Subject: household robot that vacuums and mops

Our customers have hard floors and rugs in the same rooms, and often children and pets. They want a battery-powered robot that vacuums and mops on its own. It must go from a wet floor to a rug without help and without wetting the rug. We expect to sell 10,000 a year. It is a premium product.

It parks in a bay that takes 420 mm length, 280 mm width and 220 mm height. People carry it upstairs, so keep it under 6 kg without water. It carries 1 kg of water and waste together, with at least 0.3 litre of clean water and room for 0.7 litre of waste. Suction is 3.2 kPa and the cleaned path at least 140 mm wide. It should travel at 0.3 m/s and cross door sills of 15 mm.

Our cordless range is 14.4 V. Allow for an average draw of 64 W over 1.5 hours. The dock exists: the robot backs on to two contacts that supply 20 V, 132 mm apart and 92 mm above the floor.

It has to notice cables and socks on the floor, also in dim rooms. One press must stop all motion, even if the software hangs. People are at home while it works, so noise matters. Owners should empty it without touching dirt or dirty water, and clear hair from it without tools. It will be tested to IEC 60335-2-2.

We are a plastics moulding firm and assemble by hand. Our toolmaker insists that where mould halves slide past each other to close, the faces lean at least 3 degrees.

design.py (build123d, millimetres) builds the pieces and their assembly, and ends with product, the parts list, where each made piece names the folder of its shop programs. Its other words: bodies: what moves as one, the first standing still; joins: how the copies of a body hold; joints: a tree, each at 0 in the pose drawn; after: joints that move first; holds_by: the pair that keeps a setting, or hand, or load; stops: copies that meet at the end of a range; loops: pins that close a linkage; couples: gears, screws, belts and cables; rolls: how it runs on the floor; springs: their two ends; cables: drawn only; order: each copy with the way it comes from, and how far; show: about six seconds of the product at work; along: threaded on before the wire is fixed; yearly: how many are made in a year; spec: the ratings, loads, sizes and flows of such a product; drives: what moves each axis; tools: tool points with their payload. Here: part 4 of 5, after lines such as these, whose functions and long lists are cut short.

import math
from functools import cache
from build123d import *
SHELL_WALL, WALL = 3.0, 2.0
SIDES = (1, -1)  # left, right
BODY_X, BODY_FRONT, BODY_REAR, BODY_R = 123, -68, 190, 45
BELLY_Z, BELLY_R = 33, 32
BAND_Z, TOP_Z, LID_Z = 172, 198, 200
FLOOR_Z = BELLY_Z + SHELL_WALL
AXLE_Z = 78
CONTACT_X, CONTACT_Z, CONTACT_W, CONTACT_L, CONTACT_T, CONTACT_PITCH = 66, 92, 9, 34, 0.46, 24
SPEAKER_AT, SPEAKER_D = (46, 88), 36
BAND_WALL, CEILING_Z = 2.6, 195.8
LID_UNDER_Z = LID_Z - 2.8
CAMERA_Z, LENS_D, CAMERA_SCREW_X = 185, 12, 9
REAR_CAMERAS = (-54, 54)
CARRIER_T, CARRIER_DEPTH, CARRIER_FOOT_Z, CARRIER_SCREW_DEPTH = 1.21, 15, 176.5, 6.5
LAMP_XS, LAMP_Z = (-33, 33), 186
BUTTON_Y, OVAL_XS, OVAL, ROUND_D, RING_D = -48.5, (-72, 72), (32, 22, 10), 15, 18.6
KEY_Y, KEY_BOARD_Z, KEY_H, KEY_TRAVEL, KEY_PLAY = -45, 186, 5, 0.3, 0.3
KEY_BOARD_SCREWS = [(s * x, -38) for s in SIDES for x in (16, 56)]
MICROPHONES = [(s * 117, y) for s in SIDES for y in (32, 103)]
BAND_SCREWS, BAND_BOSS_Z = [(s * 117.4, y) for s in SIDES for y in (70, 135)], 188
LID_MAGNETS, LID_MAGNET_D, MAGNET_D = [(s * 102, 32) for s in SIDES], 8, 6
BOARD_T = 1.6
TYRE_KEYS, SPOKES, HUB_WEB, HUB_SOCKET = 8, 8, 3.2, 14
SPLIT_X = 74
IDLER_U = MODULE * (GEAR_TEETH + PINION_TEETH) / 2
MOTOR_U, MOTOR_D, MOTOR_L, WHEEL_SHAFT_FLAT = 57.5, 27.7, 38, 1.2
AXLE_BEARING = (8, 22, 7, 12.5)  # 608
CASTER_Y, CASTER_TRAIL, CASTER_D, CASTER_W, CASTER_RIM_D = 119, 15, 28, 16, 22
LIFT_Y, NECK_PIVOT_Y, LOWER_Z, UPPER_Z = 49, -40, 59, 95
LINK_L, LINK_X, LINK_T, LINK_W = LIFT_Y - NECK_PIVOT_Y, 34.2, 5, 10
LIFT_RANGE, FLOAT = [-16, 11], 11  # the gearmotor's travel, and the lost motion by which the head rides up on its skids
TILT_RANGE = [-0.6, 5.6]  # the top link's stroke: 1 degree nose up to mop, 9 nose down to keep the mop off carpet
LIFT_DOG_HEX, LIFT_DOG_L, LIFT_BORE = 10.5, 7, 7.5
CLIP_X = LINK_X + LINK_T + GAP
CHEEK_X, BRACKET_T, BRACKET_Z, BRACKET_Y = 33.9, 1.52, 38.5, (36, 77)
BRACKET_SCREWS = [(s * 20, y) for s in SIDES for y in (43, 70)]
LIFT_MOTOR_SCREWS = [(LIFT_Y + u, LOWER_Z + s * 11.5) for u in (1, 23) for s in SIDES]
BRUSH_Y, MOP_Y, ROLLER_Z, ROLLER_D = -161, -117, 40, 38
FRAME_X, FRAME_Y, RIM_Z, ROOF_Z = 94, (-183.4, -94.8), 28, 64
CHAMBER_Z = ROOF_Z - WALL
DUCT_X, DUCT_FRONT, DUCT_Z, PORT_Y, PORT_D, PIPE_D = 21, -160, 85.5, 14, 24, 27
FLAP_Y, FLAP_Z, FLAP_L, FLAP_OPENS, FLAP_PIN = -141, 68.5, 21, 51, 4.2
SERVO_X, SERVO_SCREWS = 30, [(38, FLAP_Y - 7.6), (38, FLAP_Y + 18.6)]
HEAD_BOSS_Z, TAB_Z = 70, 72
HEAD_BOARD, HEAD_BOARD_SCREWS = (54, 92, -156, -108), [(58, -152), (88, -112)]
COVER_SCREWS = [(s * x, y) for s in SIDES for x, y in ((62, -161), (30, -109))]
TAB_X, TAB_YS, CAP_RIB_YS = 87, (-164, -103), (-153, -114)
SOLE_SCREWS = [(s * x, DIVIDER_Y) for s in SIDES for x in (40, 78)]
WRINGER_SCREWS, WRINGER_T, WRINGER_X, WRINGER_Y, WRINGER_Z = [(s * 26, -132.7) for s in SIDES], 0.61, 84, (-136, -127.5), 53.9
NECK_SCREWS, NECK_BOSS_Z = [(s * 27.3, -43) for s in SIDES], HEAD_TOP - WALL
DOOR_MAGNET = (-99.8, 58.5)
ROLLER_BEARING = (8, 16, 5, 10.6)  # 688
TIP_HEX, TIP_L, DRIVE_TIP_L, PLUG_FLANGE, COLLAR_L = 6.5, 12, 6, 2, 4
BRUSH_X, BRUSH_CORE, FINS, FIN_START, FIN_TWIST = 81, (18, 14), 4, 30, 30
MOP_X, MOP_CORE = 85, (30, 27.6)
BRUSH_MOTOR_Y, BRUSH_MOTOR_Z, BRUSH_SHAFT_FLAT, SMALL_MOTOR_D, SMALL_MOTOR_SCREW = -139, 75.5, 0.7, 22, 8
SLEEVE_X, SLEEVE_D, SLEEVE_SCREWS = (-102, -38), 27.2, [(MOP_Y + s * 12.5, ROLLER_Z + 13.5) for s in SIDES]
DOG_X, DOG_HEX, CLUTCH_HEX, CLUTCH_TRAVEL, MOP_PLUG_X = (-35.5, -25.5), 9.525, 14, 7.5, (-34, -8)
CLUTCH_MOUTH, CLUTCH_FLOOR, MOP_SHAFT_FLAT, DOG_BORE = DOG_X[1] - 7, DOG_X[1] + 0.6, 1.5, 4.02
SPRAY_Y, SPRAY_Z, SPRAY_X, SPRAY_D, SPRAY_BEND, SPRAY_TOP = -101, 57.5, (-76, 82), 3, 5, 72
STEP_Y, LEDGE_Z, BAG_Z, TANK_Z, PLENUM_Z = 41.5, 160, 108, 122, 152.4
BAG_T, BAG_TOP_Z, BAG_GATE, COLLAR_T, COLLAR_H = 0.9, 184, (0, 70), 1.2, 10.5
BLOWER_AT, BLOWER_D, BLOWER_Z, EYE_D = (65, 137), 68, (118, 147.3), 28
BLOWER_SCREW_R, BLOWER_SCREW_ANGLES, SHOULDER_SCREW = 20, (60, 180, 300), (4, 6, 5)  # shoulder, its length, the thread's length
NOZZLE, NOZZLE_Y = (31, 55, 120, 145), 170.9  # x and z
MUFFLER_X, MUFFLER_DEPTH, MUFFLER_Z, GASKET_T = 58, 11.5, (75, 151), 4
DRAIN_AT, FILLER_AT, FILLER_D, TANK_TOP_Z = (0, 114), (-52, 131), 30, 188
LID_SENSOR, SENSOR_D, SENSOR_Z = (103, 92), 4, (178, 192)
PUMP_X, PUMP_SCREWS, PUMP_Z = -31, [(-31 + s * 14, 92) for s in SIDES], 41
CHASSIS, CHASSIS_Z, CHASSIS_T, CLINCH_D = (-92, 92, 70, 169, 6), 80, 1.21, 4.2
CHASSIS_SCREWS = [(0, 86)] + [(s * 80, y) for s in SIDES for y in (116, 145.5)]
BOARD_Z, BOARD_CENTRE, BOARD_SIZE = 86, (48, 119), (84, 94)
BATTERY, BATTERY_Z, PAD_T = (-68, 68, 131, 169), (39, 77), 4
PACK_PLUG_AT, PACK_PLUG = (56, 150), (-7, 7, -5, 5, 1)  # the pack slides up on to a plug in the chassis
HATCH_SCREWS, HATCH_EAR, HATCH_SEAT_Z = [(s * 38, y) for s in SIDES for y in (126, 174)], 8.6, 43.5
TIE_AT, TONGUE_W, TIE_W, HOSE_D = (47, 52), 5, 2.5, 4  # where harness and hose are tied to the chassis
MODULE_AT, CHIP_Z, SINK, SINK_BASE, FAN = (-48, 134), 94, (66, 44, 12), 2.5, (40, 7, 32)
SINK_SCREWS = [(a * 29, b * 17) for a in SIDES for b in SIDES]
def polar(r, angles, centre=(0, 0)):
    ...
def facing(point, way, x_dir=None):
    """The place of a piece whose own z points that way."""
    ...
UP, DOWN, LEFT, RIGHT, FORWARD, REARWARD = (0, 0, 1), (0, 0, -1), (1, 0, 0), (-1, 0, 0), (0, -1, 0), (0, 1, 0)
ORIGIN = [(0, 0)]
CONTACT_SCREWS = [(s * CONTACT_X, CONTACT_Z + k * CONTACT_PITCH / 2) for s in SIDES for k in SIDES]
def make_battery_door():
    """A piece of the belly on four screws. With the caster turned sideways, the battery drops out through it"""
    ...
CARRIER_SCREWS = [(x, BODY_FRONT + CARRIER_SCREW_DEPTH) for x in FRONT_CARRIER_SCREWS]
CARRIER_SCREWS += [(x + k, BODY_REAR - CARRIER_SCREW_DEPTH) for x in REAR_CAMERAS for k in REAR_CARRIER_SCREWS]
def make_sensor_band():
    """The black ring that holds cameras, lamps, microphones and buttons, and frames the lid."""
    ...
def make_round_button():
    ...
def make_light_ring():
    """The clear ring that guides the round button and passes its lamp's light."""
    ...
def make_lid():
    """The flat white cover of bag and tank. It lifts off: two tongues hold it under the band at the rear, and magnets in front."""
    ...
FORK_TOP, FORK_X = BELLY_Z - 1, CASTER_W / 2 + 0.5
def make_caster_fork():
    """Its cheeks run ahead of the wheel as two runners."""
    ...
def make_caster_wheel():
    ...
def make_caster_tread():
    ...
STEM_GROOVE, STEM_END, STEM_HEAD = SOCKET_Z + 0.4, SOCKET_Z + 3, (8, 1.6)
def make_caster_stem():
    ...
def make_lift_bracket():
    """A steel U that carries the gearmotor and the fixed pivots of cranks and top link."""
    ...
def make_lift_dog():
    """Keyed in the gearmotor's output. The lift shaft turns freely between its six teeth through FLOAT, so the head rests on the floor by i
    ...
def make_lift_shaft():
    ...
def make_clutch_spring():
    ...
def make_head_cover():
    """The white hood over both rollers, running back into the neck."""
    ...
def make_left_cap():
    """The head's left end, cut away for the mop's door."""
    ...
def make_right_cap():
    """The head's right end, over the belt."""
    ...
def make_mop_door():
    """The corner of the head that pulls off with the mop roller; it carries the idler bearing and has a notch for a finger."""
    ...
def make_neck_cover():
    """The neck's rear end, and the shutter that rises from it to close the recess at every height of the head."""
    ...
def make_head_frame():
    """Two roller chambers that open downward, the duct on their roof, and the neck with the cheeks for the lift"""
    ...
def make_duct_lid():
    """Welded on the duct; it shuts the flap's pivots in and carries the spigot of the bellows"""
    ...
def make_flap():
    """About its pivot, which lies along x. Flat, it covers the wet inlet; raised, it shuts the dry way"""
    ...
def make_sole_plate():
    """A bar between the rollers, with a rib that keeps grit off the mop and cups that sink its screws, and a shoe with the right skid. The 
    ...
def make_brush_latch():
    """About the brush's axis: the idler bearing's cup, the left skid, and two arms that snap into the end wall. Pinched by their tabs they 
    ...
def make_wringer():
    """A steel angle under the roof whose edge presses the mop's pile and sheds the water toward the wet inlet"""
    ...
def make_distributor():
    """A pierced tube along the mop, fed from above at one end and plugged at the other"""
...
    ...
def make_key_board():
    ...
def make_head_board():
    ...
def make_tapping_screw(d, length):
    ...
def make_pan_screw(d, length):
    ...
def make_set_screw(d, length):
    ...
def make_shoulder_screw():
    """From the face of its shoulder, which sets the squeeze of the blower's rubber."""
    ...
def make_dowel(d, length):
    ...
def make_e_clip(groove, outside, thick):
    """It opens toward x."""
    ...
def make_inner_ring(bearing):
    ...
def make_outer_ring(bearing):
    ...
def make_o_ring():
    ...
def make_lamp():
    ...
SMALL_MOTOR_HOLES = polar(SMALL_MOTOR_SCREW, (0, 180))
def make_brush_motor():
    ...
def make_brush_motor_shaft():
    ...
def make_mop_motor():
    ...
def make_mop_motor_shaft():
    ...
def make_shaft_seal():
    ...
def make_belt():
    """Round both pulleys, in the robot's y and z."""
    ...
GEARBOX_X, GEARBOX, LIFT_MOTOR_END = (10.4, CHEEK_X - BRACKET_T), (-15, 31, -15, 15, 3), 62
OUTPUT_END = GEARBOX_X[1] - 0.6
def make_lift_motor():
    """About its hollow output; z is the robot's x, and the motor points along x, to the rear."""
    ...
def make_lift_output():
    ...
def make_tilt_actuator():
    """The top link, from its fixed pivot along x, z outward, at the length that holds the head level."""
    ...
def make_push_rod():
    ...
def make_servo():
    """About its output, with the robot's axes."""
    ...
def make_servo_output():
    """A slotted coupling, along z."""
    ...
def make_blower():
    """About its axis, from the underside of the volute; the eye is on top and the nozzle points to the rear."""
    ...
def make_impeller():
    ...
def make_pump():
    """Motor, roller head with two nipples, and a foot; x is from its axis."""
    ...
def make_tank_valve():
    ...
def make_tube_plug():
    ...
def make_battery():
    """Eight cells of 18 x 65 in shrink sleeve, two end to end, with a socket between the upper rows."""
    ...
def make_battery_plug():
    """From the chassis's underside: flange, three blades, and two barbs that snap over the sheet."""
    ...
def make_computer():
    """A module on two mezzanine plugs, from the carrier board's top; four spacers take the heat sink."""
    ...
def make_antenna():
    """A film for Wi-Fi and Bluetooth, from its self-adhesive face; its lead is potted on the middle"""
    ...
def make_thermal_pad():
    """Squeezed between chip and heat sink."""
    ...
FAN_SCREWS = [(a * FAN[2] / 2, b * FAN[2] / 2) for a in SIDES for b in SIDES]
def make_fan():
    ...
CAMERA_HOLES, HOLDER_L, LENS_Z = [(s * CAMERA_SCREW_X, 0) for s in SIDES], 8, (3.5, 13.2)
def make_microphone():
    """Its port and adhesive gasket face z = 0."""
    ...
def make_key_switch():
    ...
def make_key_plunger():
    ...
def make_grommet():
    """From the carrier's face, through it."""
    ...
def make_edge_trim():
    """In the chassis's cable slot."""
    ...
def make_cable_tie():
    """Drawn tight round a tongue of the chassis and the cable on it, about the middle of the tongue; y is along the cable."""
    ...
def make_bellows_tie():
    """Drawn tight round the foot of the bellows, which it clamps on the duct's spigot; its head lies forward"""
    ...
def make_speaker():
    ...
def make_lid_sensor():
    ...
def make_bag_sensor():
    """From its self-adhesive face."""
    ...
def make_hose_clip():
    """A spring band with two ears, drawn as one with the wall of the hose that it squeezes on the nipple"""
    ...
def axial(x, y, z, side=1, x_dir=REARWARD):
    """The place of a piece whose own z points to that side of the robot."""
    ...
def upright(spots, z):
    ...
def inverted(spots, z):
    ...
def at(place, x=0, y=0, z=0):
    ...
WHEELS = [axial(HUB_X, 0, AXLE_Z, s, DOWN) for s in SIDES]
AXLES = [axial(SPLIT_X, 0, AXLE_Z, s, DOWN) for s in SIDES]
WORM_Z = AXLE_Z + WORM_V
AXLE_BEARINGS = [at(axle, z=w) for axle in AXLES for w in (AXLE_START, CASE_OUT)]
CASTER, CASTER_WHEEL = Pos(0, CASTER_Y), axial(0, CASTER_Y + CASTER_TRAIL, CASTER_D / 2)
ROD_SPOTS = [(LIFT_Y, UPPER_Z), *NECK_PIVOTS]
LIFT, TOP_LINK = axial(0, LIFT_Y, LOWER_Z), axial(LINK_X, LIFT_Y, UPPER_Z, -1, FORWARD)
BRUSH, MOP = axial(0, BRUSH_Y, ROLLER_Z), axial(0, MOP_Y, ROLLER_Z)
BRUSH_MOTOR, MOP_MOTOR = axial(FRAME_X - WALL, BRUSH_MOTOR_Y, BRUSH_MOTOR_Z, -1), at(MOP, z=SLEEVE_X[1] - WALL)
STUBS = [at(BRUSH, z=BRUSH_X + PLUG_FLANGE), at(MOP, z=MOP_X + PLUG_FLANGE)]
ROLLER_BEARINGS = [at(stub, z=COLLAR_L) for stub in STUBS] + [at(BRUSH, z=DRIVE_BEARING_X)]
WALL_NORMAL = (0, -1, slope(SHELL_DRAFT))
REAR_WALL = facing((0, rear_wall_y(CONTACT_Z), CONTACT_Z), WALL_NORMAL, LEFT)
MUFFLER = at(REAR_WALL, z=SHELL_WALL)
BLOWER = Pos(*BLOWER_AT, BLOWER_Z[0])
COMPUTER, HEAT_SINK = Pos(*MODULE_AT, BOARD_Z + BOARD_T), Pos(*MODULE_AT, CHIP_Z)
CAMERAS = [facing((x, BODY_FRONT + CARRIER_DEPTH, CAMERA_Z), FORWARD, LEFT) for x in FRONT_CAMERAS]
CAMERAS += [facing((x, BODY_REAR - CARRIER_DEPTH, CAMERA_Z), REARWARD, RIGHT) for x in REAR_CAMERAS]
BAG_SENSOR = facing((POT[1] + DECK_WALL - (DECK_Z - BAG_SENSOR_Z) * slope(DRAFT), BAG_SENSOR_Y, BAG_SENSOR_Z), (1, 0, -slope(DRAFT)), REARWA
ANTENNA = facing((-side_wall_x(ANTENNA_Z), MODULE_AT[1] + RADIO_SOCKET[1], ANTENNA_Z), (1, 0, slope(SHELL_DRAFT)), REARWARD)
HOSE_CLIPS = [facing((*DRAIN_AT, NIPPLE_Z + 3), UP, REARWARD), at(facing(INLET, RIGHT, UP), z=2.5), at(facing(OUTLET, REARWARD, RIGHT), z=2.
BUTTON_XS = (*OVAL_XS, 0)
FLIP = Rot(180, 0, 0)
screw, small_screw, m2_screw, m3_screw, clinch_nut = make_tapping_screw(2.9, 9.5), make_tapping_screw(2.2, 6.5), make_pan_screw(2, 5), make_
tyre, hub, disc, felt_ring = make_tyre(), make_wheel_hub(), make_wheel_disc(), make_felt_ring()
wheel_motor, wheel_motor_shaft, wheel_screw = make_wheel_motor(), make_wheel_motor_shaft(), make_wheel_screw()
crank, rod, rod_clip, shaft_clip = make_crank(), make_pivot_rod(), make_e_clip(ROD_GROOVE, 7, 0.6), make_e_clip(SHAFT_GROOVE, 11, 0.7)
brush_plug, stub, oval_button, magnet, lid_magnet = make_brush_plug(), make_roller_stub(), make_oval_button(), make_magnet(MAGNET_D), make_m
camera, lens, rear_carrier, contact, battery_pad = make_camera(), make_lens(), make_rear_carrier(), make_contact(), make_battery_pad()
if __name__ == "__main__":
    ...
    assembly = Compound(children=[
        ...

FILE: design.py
        *[place * make_outer_ring(AXLE_BEARING) for place in AXLE_BEARINGS],  # Axle bearing outer
        *[place * felt_ring for place in AXLES],  # Felt ring
        *[place * hub for place in WHEELS],  # Wheel hub
        *[place * tyre for place in WHEELS],  # Tyre
        *[place * disc for place in WHEELS],  # Wheel disc
        *[at(place, z=HUB_SOCKET + HUB_WEB) * tube(9, 4.3, 0, 0.8) for place in WHEELS],  # Wheel washer
        *[at(place, z=HUB_SOCKET + HUB_WEB + 0.8) * wheel_screw for place in WHEELS],  # Wheel screw
        CASTER * make_caster_fork(),  # Caster fork-1
        CASTER * make_caster_stem(),  # Caster stem-1
        at(CASTER, z=FORK_TOP) * tube(10, 5.3, 0, 1),  # Caster washer-1
        at(CASTER, z=STEM_GROOVE) * make_e_clip(4, 9, 0.7),  # Caster clip-1
        at(CASTER_WHEEL, z=-10) * make_dowel(3, 20),  # Caster pin-1
        CASTER_WHEEL * make_caster_wheel(),  # Caster wheel-1
        CASTER_WHEEL * make_caster_tread(),  # Caster tread-1
        Location() * make_lift_bracket(),  # Lift bracket-1
        *[place * clinch_nut for place in upright(BRACKET_SCREWS, BRACKET_Z + BRACKET_T)],  # Bracket nut
        *[place * m3_screw for place in inverted(BRACKET_SCREWS, BRACKET_Z - WALL)],  # Bracket screw
        LIFT * make_lift_motor(),  # Lift motor-1
        LIFT * make_lift_output(),  # Lift output-1
        at(LIFT, z=OUTPUT_END - LIFT_DOG_L) * make_lift_dog(),  # Lift dog-1
        *[axial(CHEEK_X, y, z) * m3_screw for y, z in LIFT_MOTOR_SCREWS],  # Lift motor screw
        LIFT * make_lift_shaft(),  # Lift shaft-1
        *[axial(LINK_X, LIFT_Y, LOWER_Z, s, FORWARD) * crank for s in SIDES],  # Crank
        *[axial(CLIP_X, LIFT_Y, LOWER_Z, s, DOWN) * shaft_clip for s in SIDES],  # Shaft clip
        TOP_LINK * make_tilt_actuator(),  # Tilt actuator-1
        TOP_LINK * make_push_rod(),  # Push rod-1
        *[axial(LINK_X, y, UPPER_Z) * tube(8, 4.2, 0, LINK_T) for y in (LIFT_Y, NECK_PIVOT_Y)],  # Rod spacer
        *[axial(0, y, z) * rod for y, z in ROD_SPOTS],  # Pivot rod
        *[axial(CLIP_X, y, z, s, FORWARD) * rod_clip for y, z in ROD_SPOTS for s in SIDES],  # Rod clip
        Location() * make_head_frame(),  # Head frame-1
        Location() * make_duct_lid(),  # Duct lid-1
        Pos(0, FLAP_Y, FLAP_Z) * make_flap(),  # Flap-1
        Pos(SERVO_X, FLAP_Y, FLAP_Z) * make_servo(),  # Servo-1
        facing((SERVO_X, FLAP_Y, FLAP_Z), RIGHT, UP) * make_servo_output(),  # Servo output-1
        *[place * small_screw for place in upright(SERVO_SCREWS, HEAD_BOSS_Z + 1.2)],  # Servo screw
        Location() * make_wringer(),  # Wringer-1
        *[place * small_screw for place in inverted(WRINGER_SCREWS, CHAMBER_Z - WRINGER_T)],  # Wringer screw
        Location() * make_distributor(),  # Distributor-1
        axial(SPRAY_X[1], SPRAY_Y, SPRAY_Z) * make_tube_plug(),  # Tube plug-1
        Pos(0, 0, HEAD_BOSS_Z) * make_head_board(),  # Head board-1
        *[place * small_screw for place in upright(HEAD_BOARD_SCREWS, HEAD_BOSS_Z + BOARD_T)],  # Head board screw
        BRUSH_MOTOR * make_brush_motor(),  # Brush motor-1
        BRUSH_MOTOR * make_brush_motor_shaft(),  # Brush motor shaft-1
        *[at(BRUSH_MOTOR, u, v, WALL) * m2_screw for u, v in SMALL_MOTOR_HOLES],  # Brush motor screw
        axial(0, BRUSH_MOTOR_Y, BRUSH_MOTOR_Z, -1) * make_motor_pulley(),  # Motor pulley-1
        axial(0, BRUSH_Y, ROLLER_Z, -1) * make_brush_pulley(),  # Brush pulley-1
        Location() * make_belt(),  # Belt-1
        BRUSH * make_brush_core(),  # Brush core-1
        BRUSH * make_brush_fins(),  # Brush fins-1
        *[axial(BRUSH_X, BRUSH_Y, ROLLER_Z, s) * brush_plug for s in SIDES],  # Brush plug
        *[place * stub for place in STUBS],  # Roller stub
        *[place * make_inner_ring(ROLLER_BEARING) for place in ROLLER_BEARINGS],  # Roller bearing inner
        *[place * make_outer_ring(ROLLER_BEARING) for place in ROLLER_BEARINGS],  # Roller bearing outer
        Pos(0, BRUSH_Y, ROLLER_Z) * make_brush_latch(),  # Brush latch-1
        Location() * make_sole_plate(),  # Sole plate-1
        *[place * small_screw for place in inverted(SOLE_SCREWS, RIM_Z - WALL)],  # Sole screw
        MOP * make_motor_sleeve(),  # Motor sleeve-1
        *[axial(-SLEEVE_X[0], y, z, -1) * small_screw for y, z in SLEEVE_SCREWS],  # Sleeve screw
        MOP_MOTOR * make_mop_motor(),  # Mop motor-1
        MOP_MOTOR * make_mop_motor_shaft(),  # Mop motor shaft-1
        MOP_MOTOR * make_shaft_seal(),  # Shaft seal-1
        *[at(MOP_MOTOR, u, v, WALL) * m2_screw for u, v in SMALL_MOTOR_HOLES],  # Mop motor screw
        MOP * make_mop_dog(),  # Mop dog-1
        Pos(sum(DOG_X) / 2, MOP_Y, ROLLER_Z + MOP_SHAFT_FLAT + 3) * make_set_screw(2.5, 3),  # Dog screw-1
        MOP * make_mop_clutch(),  # Mop clutch-1
        at(MOP, z=CLUTCH_FLOOR + WALL) * make_clutch_spring(),  # Clutch spring-1
        at(MOP, z=MOP_PLUG_X[1]) * tube(6, 2.7, 0, 0.5),  # Clutch washer-1
        at(MOP, z=MOP_PLUG_X[1] + 0.5) * small_screw,  # Clutch screw-1
        MOP * make_mop_drive_plug(),  # Mop drive plug-1
        MOP * make_mop_core(),  # Mop core-1
        MOP * make_mop_pile(),  # Mop pile-1
        at(MOP, z=-MOP_X) * make_mop_bush(),  # Mop bush-1
        at(MOP, z=MOP_X) * make_mop_end_plug(),  # Mop end plug-1
        Location() * make_mop_door(),  # Mop door-1
        *[axial(x, *DOOR_MAGNET) * magnet for x in (FRAME_X, FRAME_X - 3)],  # Door magnet
        Location() * make_left_cap(),  # Left cap-1
        Location() * make_right_cap(),  # Right cap-1
        *[Pos(s * TAB_X, y, TAB_Z + WALL) * small_screw for s in SIDES for y in TAB_YS],  # Cap screw
        Location() * make_head_cover(),  # Head cover-1
        *[place * small_screw for place in inverted(COVER_SCREWS, HEAD_BOSS_Z - WALL)],  # Cover screw
        Location() * make_neck_cover(),  # Neck cover-1
        *[place * small_screw for place in upright(NECK_SCREWS, NECK_BOSS_Z + WALL)],  # Neck screw
        Pos(0, PORT_Y) * make_bellows(),  # Bellows-1
        Pos(0, PORT_Y, CUFF_TIE_Z) * make_bellows_tie(),  # Bellows tie-1
        Pos(*SPEAKER_AT, FLOOR_Z) * make_speaker(),  # Speaker-1
        Pos(PUMP_X, 0) * make_pump(),  # Pump-1
        *[place * small_screw for place in upright(PUMP_SCREWS, PUMP_Z + 1.5)],  # Pump screw
        *[place * make_hose_clip() for place in HOSE_CLIPS],  # Hose clip
        MUFFLER * make_muffler(),  # Muffler-1
        MUFFLER * make_muffler_foam(),  # Muffler foam-1
        *[at(REAR_WALL, s * CONTACT_X) * contact for s in SIDES],  # Charging contact
        *[at(REAR_WALL, x, z - CONTACT_Z, -CONTACT_T) * FLIP * make_tapping_screw(2.2, 9.5) for x, z in CONTACT_SCREWS],  # Contact screw
        Location() * make_battery_door(),  # Battery door-1
        *[place * make_tapping_screw(2.2, 9.5) for place in inverted(HATCH_SCREWS, HATCH_SEAT_Z)],  # Door screw
        Location() * make_battery(),  # Battery-1
        *[Pos(0, sum(BATTERY[2:]) / 2, z) * battery_pad for z in (FLOOR_Z, CHASSIS_Z - PAD_T)],  # Battery pad
        Location() * make_chassis(),  # Chassis-1
        Location() * make_edge_trim(),  # Edge trim-1
        Pos(*PACK_PLUG_AT, CHASSIS_Z) * make_battery_plug(),  # Battery plug-1
        *[Pos(s * TIE_AT[0], TIE_AT[1], CHASSIS_Z + CHASSIS_T / 2) * Rot(0, 90 - 90 * s, 0) * make_cable_tie() for s in SIDES],  # Cable tie
        *[place * clinch_nut for place in upright(CHASSIS_SCREWS, CHASSIS_Z + CHASSIS_T)],  # Chassis nut
        *[place * tube(CLINCH_D, 3, 0, BOARD_Z - CHASSIS_Z) for place in upright(BOARD_SCREWS, CHASSIS_Z)],  # Standoff
        *[place * m3_screw for place in inverted(CHASSIS_SCREWS, CHASSIS_Z - WALL)],  # Chassis screw
        Pos(*BOARD_CENTRE, BOARD_Z) * make_main_board(),  # Main board-1
        Pos(-BOARD_CENTRE[0], BOARD_CENTRE[1], BOARD_Z) * make_computer_board(),  # Computer board-1
        *[place * m3_screw for place in upright(BOARD_SCREWS, BOARD_Z + BOARD_T)],  # Board screw
        COMPUTER * make_computer(),  # Vision computer-1
        HEAT_SINK * make_thermal_pad(),  # Thermal pad-1
        HEAT_SINK * make_heat_sink(),  # Heat sink-1
        *[at(HEAT_SINK, u, v, SINK_BASE) * make_pan_screw(2, 6) for u, v in SINK_SCREWS],  # Sink screw
        at(HEAT_SINK, z=SINK[2]) * make_fan(),  # Fan-1
        *[at(HEAT_SINK, u, v, SINK[2] + FAN[1]) * make_tapping_screw(2.9, 13) for u, v in FAN_SCREWS],  # Fan screw
        ANTENNA * make_antenna(),  # Antenna-1
        Location() * make_deck(),  # Deck-1
        BLOWER * make_blower(),  # Blower-1
        BLOWER * make_impeller(),  # Impeller-1

        facing((PORT_CENTRE[0], NOZZLE_Y + GASKET_T, CONTACT_Z + PORT_CENTRE[1]), FORWARD, LEFT) * make_nozzle_gasket(),  # Nozzle gasket-1
        Pos(*BLOWER_AT, BLOWER_Z[1]) * make_blower_mount(),  # Blower mount-1
        *[place * tube(7, SHOULDER_SCREW[0], 0, 1.1) for place in upright(BLOWER_SCREWS, PLENUM_Z)],  # Blower washer
        *[place * make_shoulder_screw() for place in upright(BLOWER_SCREWS, BLOWER_Z[1])],  # Blower screw
        Location() * make_filter(),  # Filter-1
        Location() * make_bag_bottom(),  # Bag bottom-1
        Location() * make_bag_top(),  # Bag top-1
        Location() * make_absorbent_pad(),  # Absorbent pad-1
        Pos(0, PORT_Y, LEDGE_Z) * make_bag_collar(),  # Bag collar-1
        Pos(0, PORT_Y, LEDGE_Z + COLLAR_H) * make_bag_flap(),  # Bag flap-1
        Location() * make_bag_hood(),  # Bag hood-1
        BAG_SENSOR * make_bag_sensor(),  # Bag sensor-1
        Location() * make_tank(),  # Tank-1
        Location() * make_tank_top(),  # Tank top-1
        Pos(*FILLER_AT, TANK_TOP_Z + WALL) * make_tank_cap(),  # Tank cap-1
        Pos(*DRAIN_AT, DRAIN_CUP_Z + 3.5) * make_tank_valve(),  # Tank valve-1
        Pos(*DRAIN_AT, sum(SEAL_GROOVE_Z) / 2) * make_o_ring(),  # Tank seal-1
        Location() * make_lid(),  # Lid-1
        Location() * make_lid_seal(),  # Lid seal-1
        *[place * lid_magnet for place in upright(LID_MAGNETS, LID_UNDER_Z - 3)],  # Lid magnet
        *[place * lid_magnet for place in upright(LID_MAGNETS, LID_UNDER_Z - 6)],  # Deck magnet
        Pos(*LID_SENSOR, LID_UNDER_Z - 3) * magnet,  # Sensor magnet-1
        Pos(*LID_SENSOR) * make_lid_sensor(),  # Lid sensor-1
        Location() * make_sensor_band(),  # Sensor band-1
        *[place * small_screw for place in inverted(BAND_SCREWS, BAND_BOSS_Z - WALL)],  # Band screw
        *[Pos(x, BUTTON_Y, TOP_Z) * oval_button for x in OVAL_XS],  # Oval button
        Pos(0, BUTTON_Y, TOP_Z) * make_round_button(),  # Round button-1
        Pos(0, BUTTON_Y, TOP_Z) * make_light_ring(),  # Light ring-1
        Pos(0, 0, KEY_BOARD_Z) * make_key_board(),  # Key board-1
        *[Pos(x, KEY_Y, KEY_BOARD_Z + BOARD_T) * make_key_switch() for x in BUTTON_XS],  # Key switch
        *[Pos(x, KEY_Y, KEY_BOARD_Z + BOARD_T) * make_key_plunger() for x in BUTTON_XS],  # Key plunger
        *[place * small_screw for place in inverted(KEY_BOARD_SCREWS, KEY_BOARD_Z)],  # Key board screw
        Pos(0, BODY_FRONT) * make_front_carrier(),  # Front carrier-1
        *[facing((x, BODY_FRONT + CARRIER_DEPTH, CAMERA_Z), REARWARD) * make_grommet() for x in LAMP_XS],  # Grommet
        *[Pos(x, BODY_REAR) * Rot(0, 0, 180) * rear_carrier for x in REAR_CAMERAS],  # Rear carrier
        *[place * small_screw for place in inverted(CARRIER_SCREWS, CARRIER_FOOT_Z - CARRIER_T)],  # Carrier screw
        *[place * camera for place in CAMERAS],  # Camera
        *[place * lens for place in CAMERAS],  # Lens
        *[at(place, u, v, -CARRIER_T) * FLIP * m2_screw for place in CAMERAS for u, v in CAMERA_HOLES],  # Camera screw
        *[facing((x, BODY_FRONT + 5.5, LAMP_Z), FORWARD, LEFT) * make_lamp() for x in LAMP_XS],  # Infrared lamp
        *[place * make_microphone() for place in upright(MICROPHONES, CEILING_Z)],  # Microphone
    ])


# ================================================================ product
def made(material, finish, *names, **more):
    return {name: {"folder": name.lower().replace(" ", "_"), "material": material, "finish": finish, **more} for name in names}


def bought(what, *names, **more):
    return {name: {"bought": what, **more} for name in names}


def unit(what, finish, material, grams, **more):
    return {"bought": what, "finish": finish, "material": material, "grams": grams, **more}


def tapped(d, pitch, spots, start, end):
    return [{"male": False, "d": d, "pitch": pitch, "from": [x, y, start], "to": [x, y, end]} for x, y in spots]


def copies(name, last, first=1):
    return [f"{name}-{k}" for k in range(first, last + 1)]


def one(*names, k=1):
    return [f"{name}-{k}" for name in names]


def put(names, way=None, travel=20, **more):
    """A step of the assembly; way is where it comes from."""
    names = [names] if isinstance(names, str) else names
    return {"put": names, **({"from": list(way), "travel": travel} if way else {}), **more}


def group(name, *steps):
    return {"group": name, "steps": list(steps)}


def hinge(name, on, moves, point, axis=LEFT, **more):
    return {"name": name, "type": "hinge", "on": on, "moves": moves, "at": list(point), "axis": list(axis), **more}


def rings(name, k):
    return one(f"{name} bearing inner", f"{name} bearing outer", k=k)


WHITE, BLACK, GREY, PALE = "#f1f1ef plastic", "#262628 plastic", "#55575b plastic", "#d9d9d6 plastic"
A2 = {"finish": "stainless steel", "material": "stainless steel"}  # fasteners in the wet
HANDS = ((1, 1, "left"), (2, -1, "right"))  # copy, side, name
WHEEL_MOTOR = "DC motor 27.7 x 38, 14.4 V 5700 rpm 2.4 A stall, D shaft 3 x 22, with magnetic encoder"
LIFT_MOTOR = "worm gear motor 14.4 V 4 rpm 2.5 N m 1.2 A, self-locking, hollow output with hexagon socket and angle sensor"
TILT_ACTUATOR = "micro linear actuator 14.4 V 0.25 A 40 N 6 mm/s, stroke 10, self-locking, with potentiometer"
BRUSH_MOTOR_NAME = "brushless motor 22 mm 14.4 V 5000 rpm 15 W with driver and speed output"
MOP_MOTOR_NAME = "planetary gear motor 22 mm 14.4 V 210 rpm 0.2 N m 1.5 A"
KEY_SWITCH = "tactile switch 6 x 6 x 5, 24 V 50 mA"
KEYS = {"start key": "Oval button-1", "power key": "Oval button-2", "stop key": "Round button-1"}
SERVO = "wing servo 8 mm 5 V 0.08 N m"
BLOWER_NAME = "brushless centrifugal blower motor 14.4 V 45 W 3200 Pa with driver and speed output"


def drive_steps(k, side, hand):
    inward, outward, housing, cover = (-side, 0, 0), (side, 0, 0), f"{hand.title()} gear housing-1", f"{hand.title()} gear cover-1"
    return [
        group(f"{hand} axle", put(f"Axle-{k}"), put(f"Final gear-{k}", inward, 30)),
        group(f"{hand} motor", put(one("Wheel motor", "Wheel motor shaft", k=k)), put(f"Worm-{k}", FORWARD, 25), put(f"Worm screw-{k}", UP, 10), put(rings("Worm", k), FORWARD, 10)),
        group(f"{hand} worm stage", put(f"Compound gear-{k}"), put(f"@{hand} motor", DOWN)),
        group(f"{hand} cover", put(cover), put(rings("Axle", 2 * k - 1), outward)),
        group(f"{hand} drive", put(housing), put(rings("Axle", 2 * k), inward, 30), put(f"Idler pin-{k}", inward, 30), put(f"@{hand} axle", inward, 50),
              put(f"@{hand} worm stage", inward, 40), put(f"@{hand} cover", inward, 30), put(copies("Gear case screw", 4 * k, 4 * k - 3), inward)),
        put(f"@{hand} drive", path=[[-5 * side, 0, 0], [0, 0, 8], [-30 * side, 0, 0], [0, 0, 140]]),
        put(copies("Drive screw", 4 * k, 4 * k - 3), outward),
    ]


def wheel_steps(k, side, hand):
    outward = (side, 0, 0)
    return [put(f"Felt ring-{k}", outward, 30), group(f"{hand} wheel", put(f"Wheel hub-{k}"), put(f"Tyre-{k}", outward, 30)), put(f"@{hand} wheel", outward, 35),
            put(f"Wheel washer-{k}", outward), put(f"Wheel screw-{k}", outward), put(f"Wheel disc-{k}", outward, 35)]


SHELL_STEPS = [
    group("caster roller", put("Caster wheel-1"), put("Caster tread-1", LEFT)),
    group("caster", put("Caster fork-1"), put("Caster stem-1", DOWN, 45), put("@caster roller", DOWN, 30), put("Caster pin-1", LEFT, 25), put("Caster washer-1", UP, 30)),
    put("@caster", DOWN, 30), put("Caster clip-1", RIGHT, 10),
    put("Pump-1", UP, 150), put(copies("Pump screw", 2), UP),
    group("muffler", put("Muffler-1"), put("Muffler foam-1", REARWARD)),
    put("@muffler", UP, 110), put(copies("Charging contact", 2), [-v for v in WALL_NORMAL]), put(copies("Contact screw", 4), [-v for v in WALL_NORMAL]),
]

HEAD_STEPS = [
    group("distributor", put("Distributor-1"), put("Tube plug-1", LEFT)),
    group("mop drive", put("Motor sleeve-1"), put(one("Mop motor", "Mop motor shaft"), RIGHT, 80), put(copies("Mop motor screw", 2), LEFT), put("Shaft seal-1", LEFT), put("Mop dog-1", LEFT), put("Dog screw-1", UP, 10)),
    group("brush", put("Brush core-1"), put("Brush fins-1", LEFT, 170), put("Brush plug-1", LEFT), put("Brush plug-2", RIGHT), put("Roller stub-1", LEFT),
          group("latch", put("Brush latch-1"), put(rings("Roller", 1), RIGHT)), put("@latch", LEFT)),
    group("clutch", put("Mop drive plug-1"), put("Clutch spring-1", RIGHT, 30), put("Mop clutch-1", RIGHT, 35), put("Clutch washer-1", LEFT), put("Clutch screw-1", LEFT)),
    group("door", put("Mop door-1"), put(rings("Roller", 2), RIGHT), put("Roller stub-2", RIGHT), put("Door magnet-1", RIGHT)),
    group("mop", put("Mop core-1"), put("Mop pile-1", in_place="wound"), put("@clutch", RIGHT, 90), put("Mop bush-1", RIGHT), put("Mop end plug-1", LEFT)),
    group("gearmotor", put(one("Lift motor", "Lift output")), put("Lift dog-1", LEFT)),
    group("lift", put("Lift bracket-1"), put(copies("Bracket nut", 4), UP), put("@gearmotor", UP, 70), put(copies("Lift motor screw", 4), LEFT), put("Lift shaft-1", LEFT, 90),
          put("Crank-1", LEFT), put("Crank-2", RIGHT), put(copies("Shaft clip", 2), UP, 10), put("Pivot rod-1", LEFT, 90), put("Rod spacer-1", LEFT), put(one("Tilt actuator", "Push rod"), RIGHT),
          put(copies("Rod clip", 2), REARWARD, 10)),
    group("head", put("Head frame-1"), put("Wringer-1", DOWN, 45), put(copies("Wringer screw", 2), DOWN, 45), put("@distributor", DOWN, 50), put("Hose clip-4", UP), put("Door magnet-2", LEFT),
          put("Flap-1", UP, 30), put("Duct lid-1", UP, 30), put(one("Servo", "Servo output"), path=[[5, 0, 0], [0, 0, 30]]), put(copies("Servo screw", 2), UP),
          put("Head board-1", UP), put(copies("Head board screw", 2), UP),
          put(one("Brush motor", "Brush motor shaft"), path=[[17, 0, 0], [0, 0, 30]]), put(copies("Brush motor screw", 2), RIGHT), put("Motor pulley-1", RIGHT),
          put(rings("Roller", 3), RIGHT), put("Brush pulley-1", RIGHT, 30), put("Belt-1", in_place="wound"), put("@mop drive", RIGHT, 80), put(copies("Sleeve screw", 2), RIGHT),
          put("Left cap-1", LEFT, 30), put("Right cap-1", RIGHT, 30), put(copies("Cap screw", 4), UP), put("Head cover-1", UP, 60), put(copies("Cover screw", 4), DOWN, 50),
          put("Neck cover-1", UP, 50), put(copies("Neck screw", 2), UP),
          put("Sole plate-1", DOWN), put(copies("Sole screw", 4), DOWN),
          put("@brush", turn={"at": [-BRUSH_X - PLUG_FLANGE, BRUSH_Y, ROLLER_Z], "axis": list(REARWARD), "angle": 4.3}, path=[[DRIVE_TIP_L + 0.5, 0, 0], [0, 0, -45]]),
          put("@mop", LEFT, 200), put("@door", LEFT, 30),
          put("@lift", REARWARD, 60), put(copies("Pivot rod", 3, 2), LEFT, 90), put("Rod spacer-2", LEFT), put(copies("Rod clip", 6, 3), REARWARD, 10), put("Bellows-1", UP),
          put("Bellows tie-1", in_place="tied")),
    put("@head", UP, 160), put(copies("Bracket screw", 4), DOWN), put("Hose clip-3", FORWARD, 10),
    put("Front panel-1", path=[[0, -12.5, 0], [0, 0, 140]]), put(copies("Panel screw", 2), DOWN),
]

TOP_STEPS = [
    group("chassis", put("Chassis-1"), put(copies("Chassis nut", 5), UP), put(copies("Standoff", 8), DOWN), put("Battery pad-2", DOWN), put("Edge trim-1", UP, 10), put("Battery plug-1", DOWN),
          put(one("Main board", "Computer board"), UP), put(copies("Board screw", 8), UP),
          put("Vision computer-1", UP), put("Thermal pad-1", UP), put("Heat sink-1", UP), put(copies("Sink screw", 4), UP), put("Fan-1", UP), put(copies("Fan screw", 4), UP)),
    put("@chassis", UP, 110), put(copies("Chassis screw", 5), DOWN, 55), put(copies("Cable tie", 2), in_place="tied"), put("Antenna-1", path=[[10, 0, 0], [0, 0, 50]]),
    *[group(f"camera {k}", put(f"Camera-{k}"), put(f"Lens-{k}", FORWARD if k <= 3 else REARWARD)) for k in range(1, 6)],
    group("front cameras", put("Front carrier-1"), put(copies("Grommet", 2), REARWARD, 10), put([f"@camera {k}" for k in (1, 2, 3)], FORWARD), put(copies("Camera screw", 6), REARWARD)),
    *[group(f"rear camera {k}", put(f"Rear carrier-{k}"), put(f"@camera {k + 3}", REARWARD), put(copies("Camera screw", 2 * k + 6, 2 * k + 5), FORWARD)) for k in (1, 2)],
    group("keys", put("Key board-1"), *[put(one("Key switch", "Key plunger", k=k), UP) for k in (1, 2, 3)]),
    group("band", put("Sensor band-1"), put(copies("Infrared lamp", 2), REARWARD), put(copies("Microphone", 4), DOWN, 30),
          put(copies("Oval button", 2) + ["Light ring-1"], DOWN, 30), put("Round button-1", DOWN, 30),
          put("@front cameras", path=[[0, 4, 0], [0, 0, -25]]), put(copies("Carrier screw", 3), DOWN), put("@keys", DOWN), put(copies("Key board screw", 4), DOWN)),
    group("bag", put("Bag bottom-1"), put("Bag collar-1", DOWN), put("Bag flap-1", UP, 30), put("Absorbent pad-1", UP, 80), put("Bag hood-1", UP, 30), put("Bag top-1", UP)),
    group("tank", put("Tank-1"), put("Tank valve-1", UP, 75), put("Tank top-1", UP), put("Tank cap-1", UP), put("Tank seal-1", DOWN)),
    group("lid", put("Lid-1"), put("Lid seal-1", DOWN), put(copies("Lid magnet", 2) + ["Sensor magnet-1"], DOWN)),
    group("top", put("Deck-1"), put(copies("Deck magnet", 2), UP), put("Lid sensor-1", DOWN), put("Bag sensor-1", LEFT, 5), put("Hose clip-1", DOWN),
          put("Blower mount-1", DOWN), put(one("Blower", "Impeller"), DOWN, 50), put("Nozzle gasket-1", REARWARD), put(copies("Blower washer", 3), UP, 50), put(copies("Blower screw", 3), UP, 50),
          put("Filter-1", UP, 45), put("@tank", UP, 85), put("@band", UP, 35), put(copies("Band screw", 4), DOWN),
          put(["@rear camera 1", "@rear camera 2"], path=[[0, -4, 0], [0, 0, -22], [0, 35, 0]]), put(copies("Carrier screw", 7, 4), DOWN)),
    put("@top", UP, 100), put(copies("Top screw", 6), DOWN, 60),
]

LAST_STEPS = [
    # the suction hose hangs from the deck, and is pushed on the pump through the empty battery bay
    put("Hose clip-2", path=[[8, 0, 0], [0, 0, 9], [0, 44, 0], [0, 0, -70]]),
    # with the caster turned sideways
    put("Battery-1", DOWN, 50), group("battery door", put("Battery door-1"), put("Battery pad-1", UP)), put("@battery door", DOWN), put(copies("Door screw", 4), DOWN),
    # once the bellows is buttoned into the deck; the lid's tongues slide back under the band
    put("@bag", UP, 95), put("@lid", path=[[0, -5, 0], [0, 0, 30]]),
]

CARPET, WET_FLOOR, CARRIED = {"lift": -7, "float": 5.2, "tilt": TILT_RANGE[1]}, {"lift": LIFT_RANGE[0], "float": 1, "tilt": TILT_RANGE[0]}, {"lift": 0, "float": 0, "tilt": 0}
others = lambda joint: {name: 0 for name in CARRIED if name != joint}

product = {
    "name": "Vacuuming and mopping robot",
    "yearly": 10000,
    "pieces": {
        **made("ABS", WHITE, "Body shell", "Battery door", "Front panel", "Lid", "Wheel disc", "Head cover", "Neck cover", "Left cap", "Right cap", "Mop door"),
        **made("PC-ABS", BLACK, "Sensor band", "Oval button", "Round button", "Deck"),
        **made("PBT-GF30", BLACK, "Head frame", "Duct lid", "Roller stub", "Brush pulley"),
        **made("PC", "clear", "Light ring"),
        **made("PP-GF30", BLACK, "Flap"),
        **made("zinc", "zinc", "Crank"),
        **made("alloy steel 42CrMo4", "steel", "Lift dog"),
        **made("PP", PALE, "Bag bottom", "Bag collar", "Bag hood"),
        **made("PP", PALE, "Bag flap", flexible=True),
        **made("fabric", "white fabric", "Bag top"),  # a PP filter nonwoven
        **made("copolyester", "clear", "Tank", "Tank top"),
        **made("silicone", "grey rubber", "Tank cap", "Bellows"),
        **made("TPU", "black rubber", "Tyre", "Caster tread"),
        **made("PA6-GF30", PALE, "Wheel hub"),
        **made("PA6-GF30", BLACK, "Left gear housing", "Left gear cover", "Right gear housing", "Right gear cover", "Caster fork", "Motor pulley"),
        **made("acetal (POM)", BLACK, "Motor sleeve"),
        **made("PA6", PALE, "Mop bush"),
        **made("PA6", "#c8281e plastic", "Brush latch"),
        **made("acetal (POM)", PALE, "Compound gear", "Final gear", "Caster wheel", "Mop clutch"),
        **made("acetal (POM)", GREY, "Sole plate"),
        **made("ABS", GREY, "Muffler", "Brush core", "Brush plug", "Mop core", "Mop end plug", "Mop drive plug"),
        **made("rubber EPDM", "black rubber", "Brush fins", "Blower mount"),
        **made("felt", "grey felt", "Felt ring", "Mop pile", "Absorbent pad"),  # the pile is microfibre, the pad is fluff with gelling grains
        **made("foam", "dark grey foam", "Lid seal", "Filter", "Muffler foam", "Nozzle gasket", "Battery pad"),  # seals are very soft and skinned, filter and lining open-celled
        **made("brass C360", "brass", "Worm"),
        **made("stainless steel 303", "stainless steel", "Axle", "Lift shaft", "Mop dog"),
        **made("stainless steel 304", "stainless steel", "Pivot rod", "Wringer", "Distributor", "Clutch spring"),
        **made("cold-heading steel C10C", "zinc steel", "Caster stem"),
        **made("galvanised steel DX51D", "zinc steel", "Lift bracket", "Chassis"),
        **made("aluminium 5052-H32", "aluminium", "Front carrier", "Rear carrier"),
        **made("aluminium 6063-T6", "aluminium", "Heat sink"),
        **made("phosphor bronze", "nickel", "Charging contact"),
        **made("FR4", "green", "Main board", "Computer board", "Key board", "Head board"),
        **bought("TAPPING 2.9x9.5", "Panel screw", "Top screw", "Gear case screw", "Drive screw"),
        **bought("TAPPING 2.9x13", "Fan screw"),
        **bought("TAPPING 2.2x6.5", "Servo screw", "Head board screw", "Cap screw", "Neck screw", "Pump screw", "Band screw", "Key board screw", "Carrier screw"),
        **bought("TAPPING 2.2x6.5", "Wringer screw", "Sole screw", "Sleeve screw", "Clutch screw", "Cover screw", **A2),
        **bought("TAPPING 2.2x9.5", "Contact screw", "Door screw"),
        # all metric screws and set screws carry a locking patch, which also seals those of the mop motor
        **bought("ISO7045 M2x5", "Brush motor screw", "Camera screw"),
        **bought("ISO7045 M2x5", "Mop motor screw", **A2),
        **bought("ISO7045 M2x6", "Sink screw"),
        **bought("ISO7045 M3x6", "Lift motor screw", "Bracket screw", "Chassis screw", "Board screw"),
        **bought("CLINCH M3", "Bracket nut", "Chassis nut"),
        **bought("STANDOFF M3x6", "Standoff"),
        **bought("ISO4026 M2x2.5", "Worm screw"),
        **bought("ISO4026 M2.5x3", "Dog screw", **A2),
        **bought("ISO7380 M4x10", "Wheel screw"),
        **bought("ISO7089 M4", "Wheel washer"),
        **bought("ISO7089 M2.5", "Clutch washer", **A2),
        **bought("NYLON M5", "Caster washer"),
        **bought("DIN6799 3.2", "Rod clip"),
        **bought("DIN6799 4", "Caster clip"),
        **bought("DIN6799 5", "Shaft clip"),
        **bought("ISO2338 4x28", "Idler pin"),
        **bought("BEARING 608", "Axle bearing inner", "Axle bearing outer"),  # with two seals
        **bought("BEARING 684", "Worm bearing inner", "Worm bearing outer"),
        **bought("BEARING 688", "Roller bearing inner", "Roller bearing outer"),  # stainless, with two seals
        **bought("MAGNET 6x3", "Door magnet", "Sensor magnet"),  # neodymium, epoxy coated against the wet
        **bought("MAGNET 8x3", "Lid magnet", "Deck magnet"),
        **bought("ORING 8x1.5", "Tank seal"),
        **bought("LED 3", "Infrared lamp", finish="#15151c plastic"),  # 850 nm
        "Wheel motor": unit(WHEEL_MOTOR, "zinc steel", "steel", 62),
        "Wheel motor shaft": unit(WHEEL_MOTOR, "steel", "steel", 28),
        "Lift motor": unit(LIFT_MOTOR, "zinc steel", "steel", 150, threads=tapped(3, 0.5, [(y - LIFT_Y, z - LOWER_Z) for y, z in LIFT_MOTOR_SCREWS], GEARBOX_X[1], GEARBOX_X[1] - 6)),
        "Lift output": unit(LIFT_MOTOR, "steel", "steel", 14),
        "Tilt actuator": unit(TILT_ACTUATOR, BLACK, "plastic", 28),
        "Push rod": unit(TILT_ACTUATOR, "aluminium", "aluminium", 6),
        "Brush motor": unit(BRUSH_MOTOR_NAME, "zinc steel", "steel", 48, threads=tapped(2, 0.4, SMALL_MOTOR_HOLES, 0, -4.5)),
        "Brush motor shaft": unit(BRUSH_MOTOR_NAME, "steel", "steel", 16),
        "Mop motor": unit(MOP_MOTOR_NAME, "zinc steel", "steel", 78, threads=tapped(2, 0.4, SMALL_MOTOR_HOLES, 0, -4.5)),
        "Mop motor shaft": unit(MOP_MOTOR_NAME, "stainless steel", "stainless steel", 10),
        "Servo": unit(SERVO, BLACK, "plastic", 5),
        "Servo output": unit(SERVO, PALE, "plastic", 0.5),
        "Blower": unit(BLOWER_NAME, BLACK, "plastic", 125, threads=tapped(3, 0.5, polar(BLOWER_SCREW_R, BLOWER_SCREW_ANGLES), BLOWER_Z[1] - BLOWER_Z[0], BLOWER_Z[1] - BLOWER_Z[0] - 6.3)),
        "Impeller": unit(BLOWER_NAME, GREY, "plastic", 25),
        "Pump": unit("peristaltic pump 14.4 V 0.2 A 30 mL/min", PALE, "plastic", 45),
        "Blower screw": unit("shoulder screw 4 x 6, M3 x 5, with locking patch", "stainless steel", "stainless steel", 1.5, threads=[{"male": True, "d": 3, "pitch": 0.5, "from": [0, 0, 0], "to": [0, 0, -SHOULDER_SCREW[2]]}]),
        "Blower washer": unit("sealing washer 4 x 7 x 1.1 EPDM", "black rubber", "rubber EPDM", 0.04),
        "Rod spacer": unit("nylon spacer 4.2 x 8 x 5", PALE, "PA6", 0.2),
        "Hose clip": unit("spring band hose clip 4 mm", "stainless steel", "stainless steel", 0.2),
        "Battery plug": unit("three-pole blade connector 15 A, snap-in, with lead", BLACK, "PA6", 2),
        "Bag sensor": unit("capacitive level sensor 20 x 14, self-adhesive, 3.3 V 1 mA", BLACK, "plastic", 2),
        "Edge trim": unit("oblong grommet for a slot of 12 x 26", "black rubber", "rubber", 0.5),
        "Cable tie": unit("cable tie 2.5 x 100", BLACK, "PA6", 0.2, flexible=True),
        "Bellows tie": unit("cable tie 2.5 x 150", BLACK, "PA6", 0.3, flexible=True),
        "Caster pin": unit("knurled pin 3 x 20", "stainless steel", "stainless steel", 1.1),
        "Grommet": unit("cable grommet for a 7 mm hole, bore 4.5", "black rubber", "rubber", 0.1),
        "Belt": unit("toothed belt GT2 138 x 6", "black rubber", "rubber", 1),
        "Shaft seal": unit("lip seal 4 x 8 x 2 NBR", "black rubber", "rubber NBR", 0.2),
        "Tank valve": unit("duckbill valve 6 mm silicone", "grey rubber", "silicone", 0.2),
        "Tube plug": unit("silicone plug 2.4 mm", "grey rubber", "silicone", 0.1),
        "Battery": unit("lithium-ion battery pack 4S2P 14.4 V 96 Wh with protection board and thermistor", "#2a55a0 plastic", "cells", 410),
        "Vision computer": unit("system on module with GPU, Wi-Fi and Bluetooth, 5 V 7 W", "#1d4a30 plastic", "FR4", 28, threads=tapped(2, 0.4, SINK_SCREWS, CHIP_Z - BOARD_Z - BOARD_T, CHIP_Z - BOARD_Z - BOARD_T - 4.5)),
        "Antenna": unit("self-adhesive film antenna 40 x 8, 2.4 and 5 GHz, with coaxial lead and U.FL plug", BLACK, "plastic", 0.6),
        "Thermal pad": unit("self-adhesive thermal gap pad 20 x 20 x 1, 3 W/m K", "grey rubber", "rubber", 1.1),
        "Fan": unit("fan 40 x 7 with guard, 5 V 0.6 W", BLACK, "plastic", 10),
        "Camera": unit("camera module 3.3 V 0.3 W with M12 holder, insulated back and lead", BLACK, "plastic", 3, threads=tapped(2, 0.4, CAMERA_HOLES, 0, 4.6) + tapped(LENS_D, 0.5, ORIGIN, HOLDER_L, LENS_Z[0])),
        "Lens": unit("wide-angle lens M12 x 0.5", "#3a3d44 plastic", "glass", 3, threads=[{"male": True, "d": LENS_D, "pitch": 0.5, "from": [0, 0, HOLDER_L + 1], "to": [0, 0, LENS_Z[0]]}]),
        "Microphone": unit("MEMS microphone module 3.3 V 1 mA", BLACK, "FR4", 0.3),
        "Key switch": unit(KEY_SWITCH, BLACK, "plastic", 0.3),
        "Key plunger": unit(KEY_SWITCH, GREY, "plastic", 0.03),
        "Speaker": unit("loudspeaker 36 mm 8 ohm 1 W", BLACK, "plastic", 9),
        "Lid sensor": unit("reed switch 4 x 14, 24 V 100 mA", PALE, "plastic", 1),
    },
    "bodies": {
        "frame": [],
        **{f"{hand} wheel": one("Axle", "Final gear", "Wheel hub", "Tyre", "Wheel disc", "Wheel washer", "Wheel screw", k=k) + copies("Axle bearing inner", 2 * k, 2 * k - 1) for k, _, hand in HANDS},
        **{f"{hand} idler": one("Compound gear", k=k) for k, _, hand in HANDS},
        **{f"{hand} worm": one("Wheel motor shaft", "Worm", "Worm screw", "Worm bearing inner", k=k) for k, _, hand in HANDS},
        "caster": one("Caster fork", "Caster stem", "Caster washer", "Caster clip", "Caster pin"),
        "caster wheel": one("Caster wheel", "Caster tread"),
        "lift output": one("Lift output", "Lift dog"),
        "crank": one("Lift shaft") + copies("Crank", 2) + copies("Shaft clip", 2),
        "top link": one("Tilt actuator"),
        "push rod": one("Push rod"),
        "head": one("Head frame", "Duct lid", "Servo", "Wringer", "Distributor", "Tube plug", "Head board", "Brush motor", "Belt", "Brush latch", "Sole plate", "Motor sleeve", "Mop motor",
                    "Shaft seal", "Mop door", "Left cap", "Right cap", "Head cover", "Neck cover", "Bellows", "Bellows tie")
        + ["Rod spacer-2", "Hose clip-4"] + copies("Pivot rod", 3, 2) + copies("Rod clip", 6, 3) + copies("Roller bearing outer", 3)
        + [copy for name in ("Servo screw", "Wringer screw", "Head board screw", "Brush motor screw", "Sleeve screw", "Mop motor screw", "Door magnet", "Neck screw") for copy in copies(name, 2)]
        + [copy for name in ("Sole screw", "Cap screw", "Cover screw") for copy in copies(name, 4)],
        "brush": one("Brush pulley", "Brush core", "Brush fins", "Roller stub", "Roller bearing inner") + copies("Brush plug", 2) + ["Roller bearing inner-3"],
        "brush rotor": one("Brush motor shaft", "Motor pulley"),
        "mop": one("Mop motor shaft", "Mop dog", "Dog screw", "Clutch spring", "Mop drive plug", "Mop core", "Mop pile", "Mop bush", "Mop end plug")
        + one("Roller stub", "Roller bearing inner", k=2),
        "clutch": one("Mop clutch", "Clutch washer", "Clutch screw"),
        "flap": one("Flap", "Servo output"),
        "impeller": one("Impeller"),
        **{key: [cap, f"Key plunger-{k}"] for k, (key, cap) in enumerate(KEYS.items(), 1)},
    },
    "joins": [
        *[join for k, _, hand in HANDS for join in (
            [*one("Final gear", "Axle", k=k), "press"], [*one("Wheel disc", "Wheel hub", k=k), "snap"],
            [*one("Tyre", "Wheel hub", k=k), "press"],  # stretched on, as is the caster's tread
            *[[f"Idler pin-{k}", f"{hand.title()} gear {half}-1", "press"] for half in ("housing", "cover")], [f"Felt ring-{k}", f"{hand.title()} gear housing-1", "glue"],
            [f"Axle bearing outer-{2 * k - 1}", f"{hand.title()} gear cover-1", "press"], [f"Axle bearing outer-{2 * k}", f"{hand.title()} gear housing-1", "press"],
            [f"Axle bearing inner-{2 * k - 1}", f"Axle-{k}", "press"], [f"Axle bearing inner-{2 * k}", f"Axle-{k}", "press"],
            [f"Brush plug-{k}", "Brush core-1", "glue"], [*one("Roller bearing inner", "Roller stub", k=k), "glue"], [*one("Worm bearing inner", "Worm", k=k), "glue"],
            [f"Deck magnet-{k}", "Deck-1", "glue"], [f"Infrared lamp-{k}", "Sensor band-1", "glue"])],
        *[[*one(a, b), how] for a, b, how in (
            ("Caster stem", "Caster fork", "press"), ("Caster pin", "Caster fork", "press"), ("Caster tread", "Caster wheel", "press"),
            ("Duct lid", "Head frame", "weld"), ("Distributor", "Head frame", "glue"), ("Tube plug", "Distributor", "press"), ("Motor pulley", "Brush motor shaft", "glue"),
            ("Brush fins", "Brush core", "glue"), ("Roller stub", "Brush plug", "glue"), ("Roller bearing outer", "Brush latch", "glue"), ("Brush latch", "Head frame", "snap"),
            ("Shaft seal", "Motor sleeve", "press"), ("Mop drive plug", "Mop core", "glue"), ("Mop end plug", "Mop core", "glue"),
            ("Mop pile", "Mop core", "glue"), ("Mop bush", "Mop core", "glue"), ("Door magnet", "Mop door", "glue"),
            ("Speaker", "Body shell", "glue"), ("Muffler foam", "Muffler", "glue"), ("Nozzle gasket", "Blower", "glue"), ("Battery pad", "Battery door", "glue"), ("Battery plug", "Chassis", "snap"),
            ("Vision computer", "Computer board", "solder"),  # its sockets and spacers are soldered, and the module plugs into them
            ("Bag collar", "Bag bottom", "weld"), ("Bag flap", "Bag collar", "weld"), ("Bag hood", "Bag bottom", "weld"), ("Bag top", "Bag bottom", "weld"), ("Bag top", "Bag hood", "weld"),
            ("Bag sensor", "Deck", "glue"), ("Tank top", "Tank", "weld"),
            ("Tank cap", "Tank top", "press"), ("Tank valve", "Tank", "press"), ("Lid seal", "Lid", "glue"), ("Lid sensor", "Deck", "glue"),
            ("Light ring", "Sensor band", "glue"), ("Thermal pad", "Vision computer", "glue"), ("Antenna", "Body shell", "glue"),
            ("Bag bottom", "Deck", "rests"), ("Tank", "Deck", "rests"), ("Filter", "Deck", "rests"), ("Absorbent pad", "Bag bottom", "rests"))],
        ["Roller bearing outer-2", "Mop door-1", "glue"], ["Roller bearing outer-3", "Head frame-1", "glue"],
        ["Roller bearing inner-3", "Brush pulley-1", "glue"], ["Door magnet-2", "Head frame-1", "glue"], [*copies("Door magnet", 2), "magnet"], ["Battery pad-2", "Chassis-1", "glue"],
        *[[copy, "Lid-1", "glue"] for copy in copies("Lid magnet", 2) + ["Sensor magnet-1"]],
        *[[*one("Lid magnet", "Deck magnet", k=k), "magnet"] for k in (1, 2)],
        *[[copy, "Lift bracket-1", "press"] for copy in copies("Bracket nut", 4)],
        *[[copy, "Chassis-1", "press"] for copy in copies("Chassis nut", 5) + copies("Standoff", 8)],
        *[[copy, "Sensor band-1", "glue"] for copy in copies("Microphone", 4)],
        *[[clip, nipple, "clamp"] for clip, nipple in zip(copies("Hose clip", 4), one("Deck", "Pump", "Pump", "Distributor"))],
        *[[copy, "Chassis-1", "tie"] for copy in copies("Cable tie", 2)],
        ["Bellows tie-1", "Bellows-1", "tie"],
        *[[copy, "Key board-1", "solder"] for copy in copies("Key switch", 3)],
    ],
    "joints": [
        *[joint for _, s, hand in HANDS for joint in (
            hinge(f"{hand} wheel", "frame", f"{hand} wheel", (s * SPLIT_X, 0, AXLE_Z)),
            hinge(f"{hand} idler", "frame", f"{hand} idler", (s * SPLIT_X, IDLER_U, AXLE_Z)),
            hinge(f"{hand} worm", "frame", f"{hand} worm", (s * SPLIT_X, MOTOR_U, WORM_Z), REARWARD))],
        hinge("caster swivel", "frame", "caster", (0, CASTER_Y, BELLY_Z), UP),
        hinge("caster wheel", "caster", "caster wheel", (0, CASTER_Y + CASTER_TRAIL, CASTER_D / 2)),
        hinge("lift", "frame", "lift output", (0, LIFT_Y, LOWER_Z), RIGHT, range=LIFT_RANGE, after=others("lift")),
        hinge("float", "lift output", "crank", (0, LIFT_Y, LOWER_Z), RIGHT, range=[0, FLOAT], after=others("float")),
        hinge("neck", "crank", "head", (0, NECK_PIVOT_Y, LOWER_Z), range=[LIFT_RANGE[0] - 1, LIFT_RANGE[1] + 9]),
        hinge("top link", "frame", "top link", (-LINK_X, LIFT_Y, UPPER_Z), RIGHT, range=[LIFT_RANGE[0] - 1, LIFT_RANGE[1]]),
        {"name": "tilt", "type": "slide", "on": "top link", "moves": "push rod", "at": [-LINK_X - LINK_T / 2, NECK_PIVOT_Y, UPPER_Z], "axis": list(FORWARD), "range": TILT_RANGE, "after": others("tilt")},
        hinge("brush", "head", "brush", (0, BRUSH_Y, ROLLER_Z)),
        hinge("brush motor", "head", "brush rotor", (-FRAME_X, BRUSH_MOTOR_Y, BRUSH_MOTOR_Z)),
        hinge("mop", "head", "mop", (0, MOP_Y, ROLLER_Z)),
        {"name": "clutch", "type": "slide", "on": "mop", "moves": "clutch", "at": [DOG_X[1], MOP_Y, ROLLER_Z], "axis": list(LEFT), "range": [0, CLUTCH_TRAVEL]},
        hinge("flap", "head", "flap", (0, FLAP_Y, FLAP_Z), range=[0, FLAP_OPENS]),
        hinge("blower", "frame", "impeller", (*BLOWER_AT, BLOWER_Z[0]), UP),
        # a finger presses each key, and the dome of its switch brings it back
        *[{"name": key, "type": "slide", "on": "frame", "moves": key, "at": [x, KEY_Y, TOP_Z], "axis": list(DOWN), "range": [0, KEY_TRAVEL], "holds_by": "hand"} for key, x in zip(KEYS, BUTTON_XS)],
    ],
    "stops": [{"joint": "float", "at": end, "between": one("Lift shaft", "Lift dog")} for end in (0, FLOAT)],
    "loops": [{"between": ["push rod", "head"], "at": [-LINK_X, NECK_PIVOT_Y, UPPER_Z], "axis": list(LEFT)}],
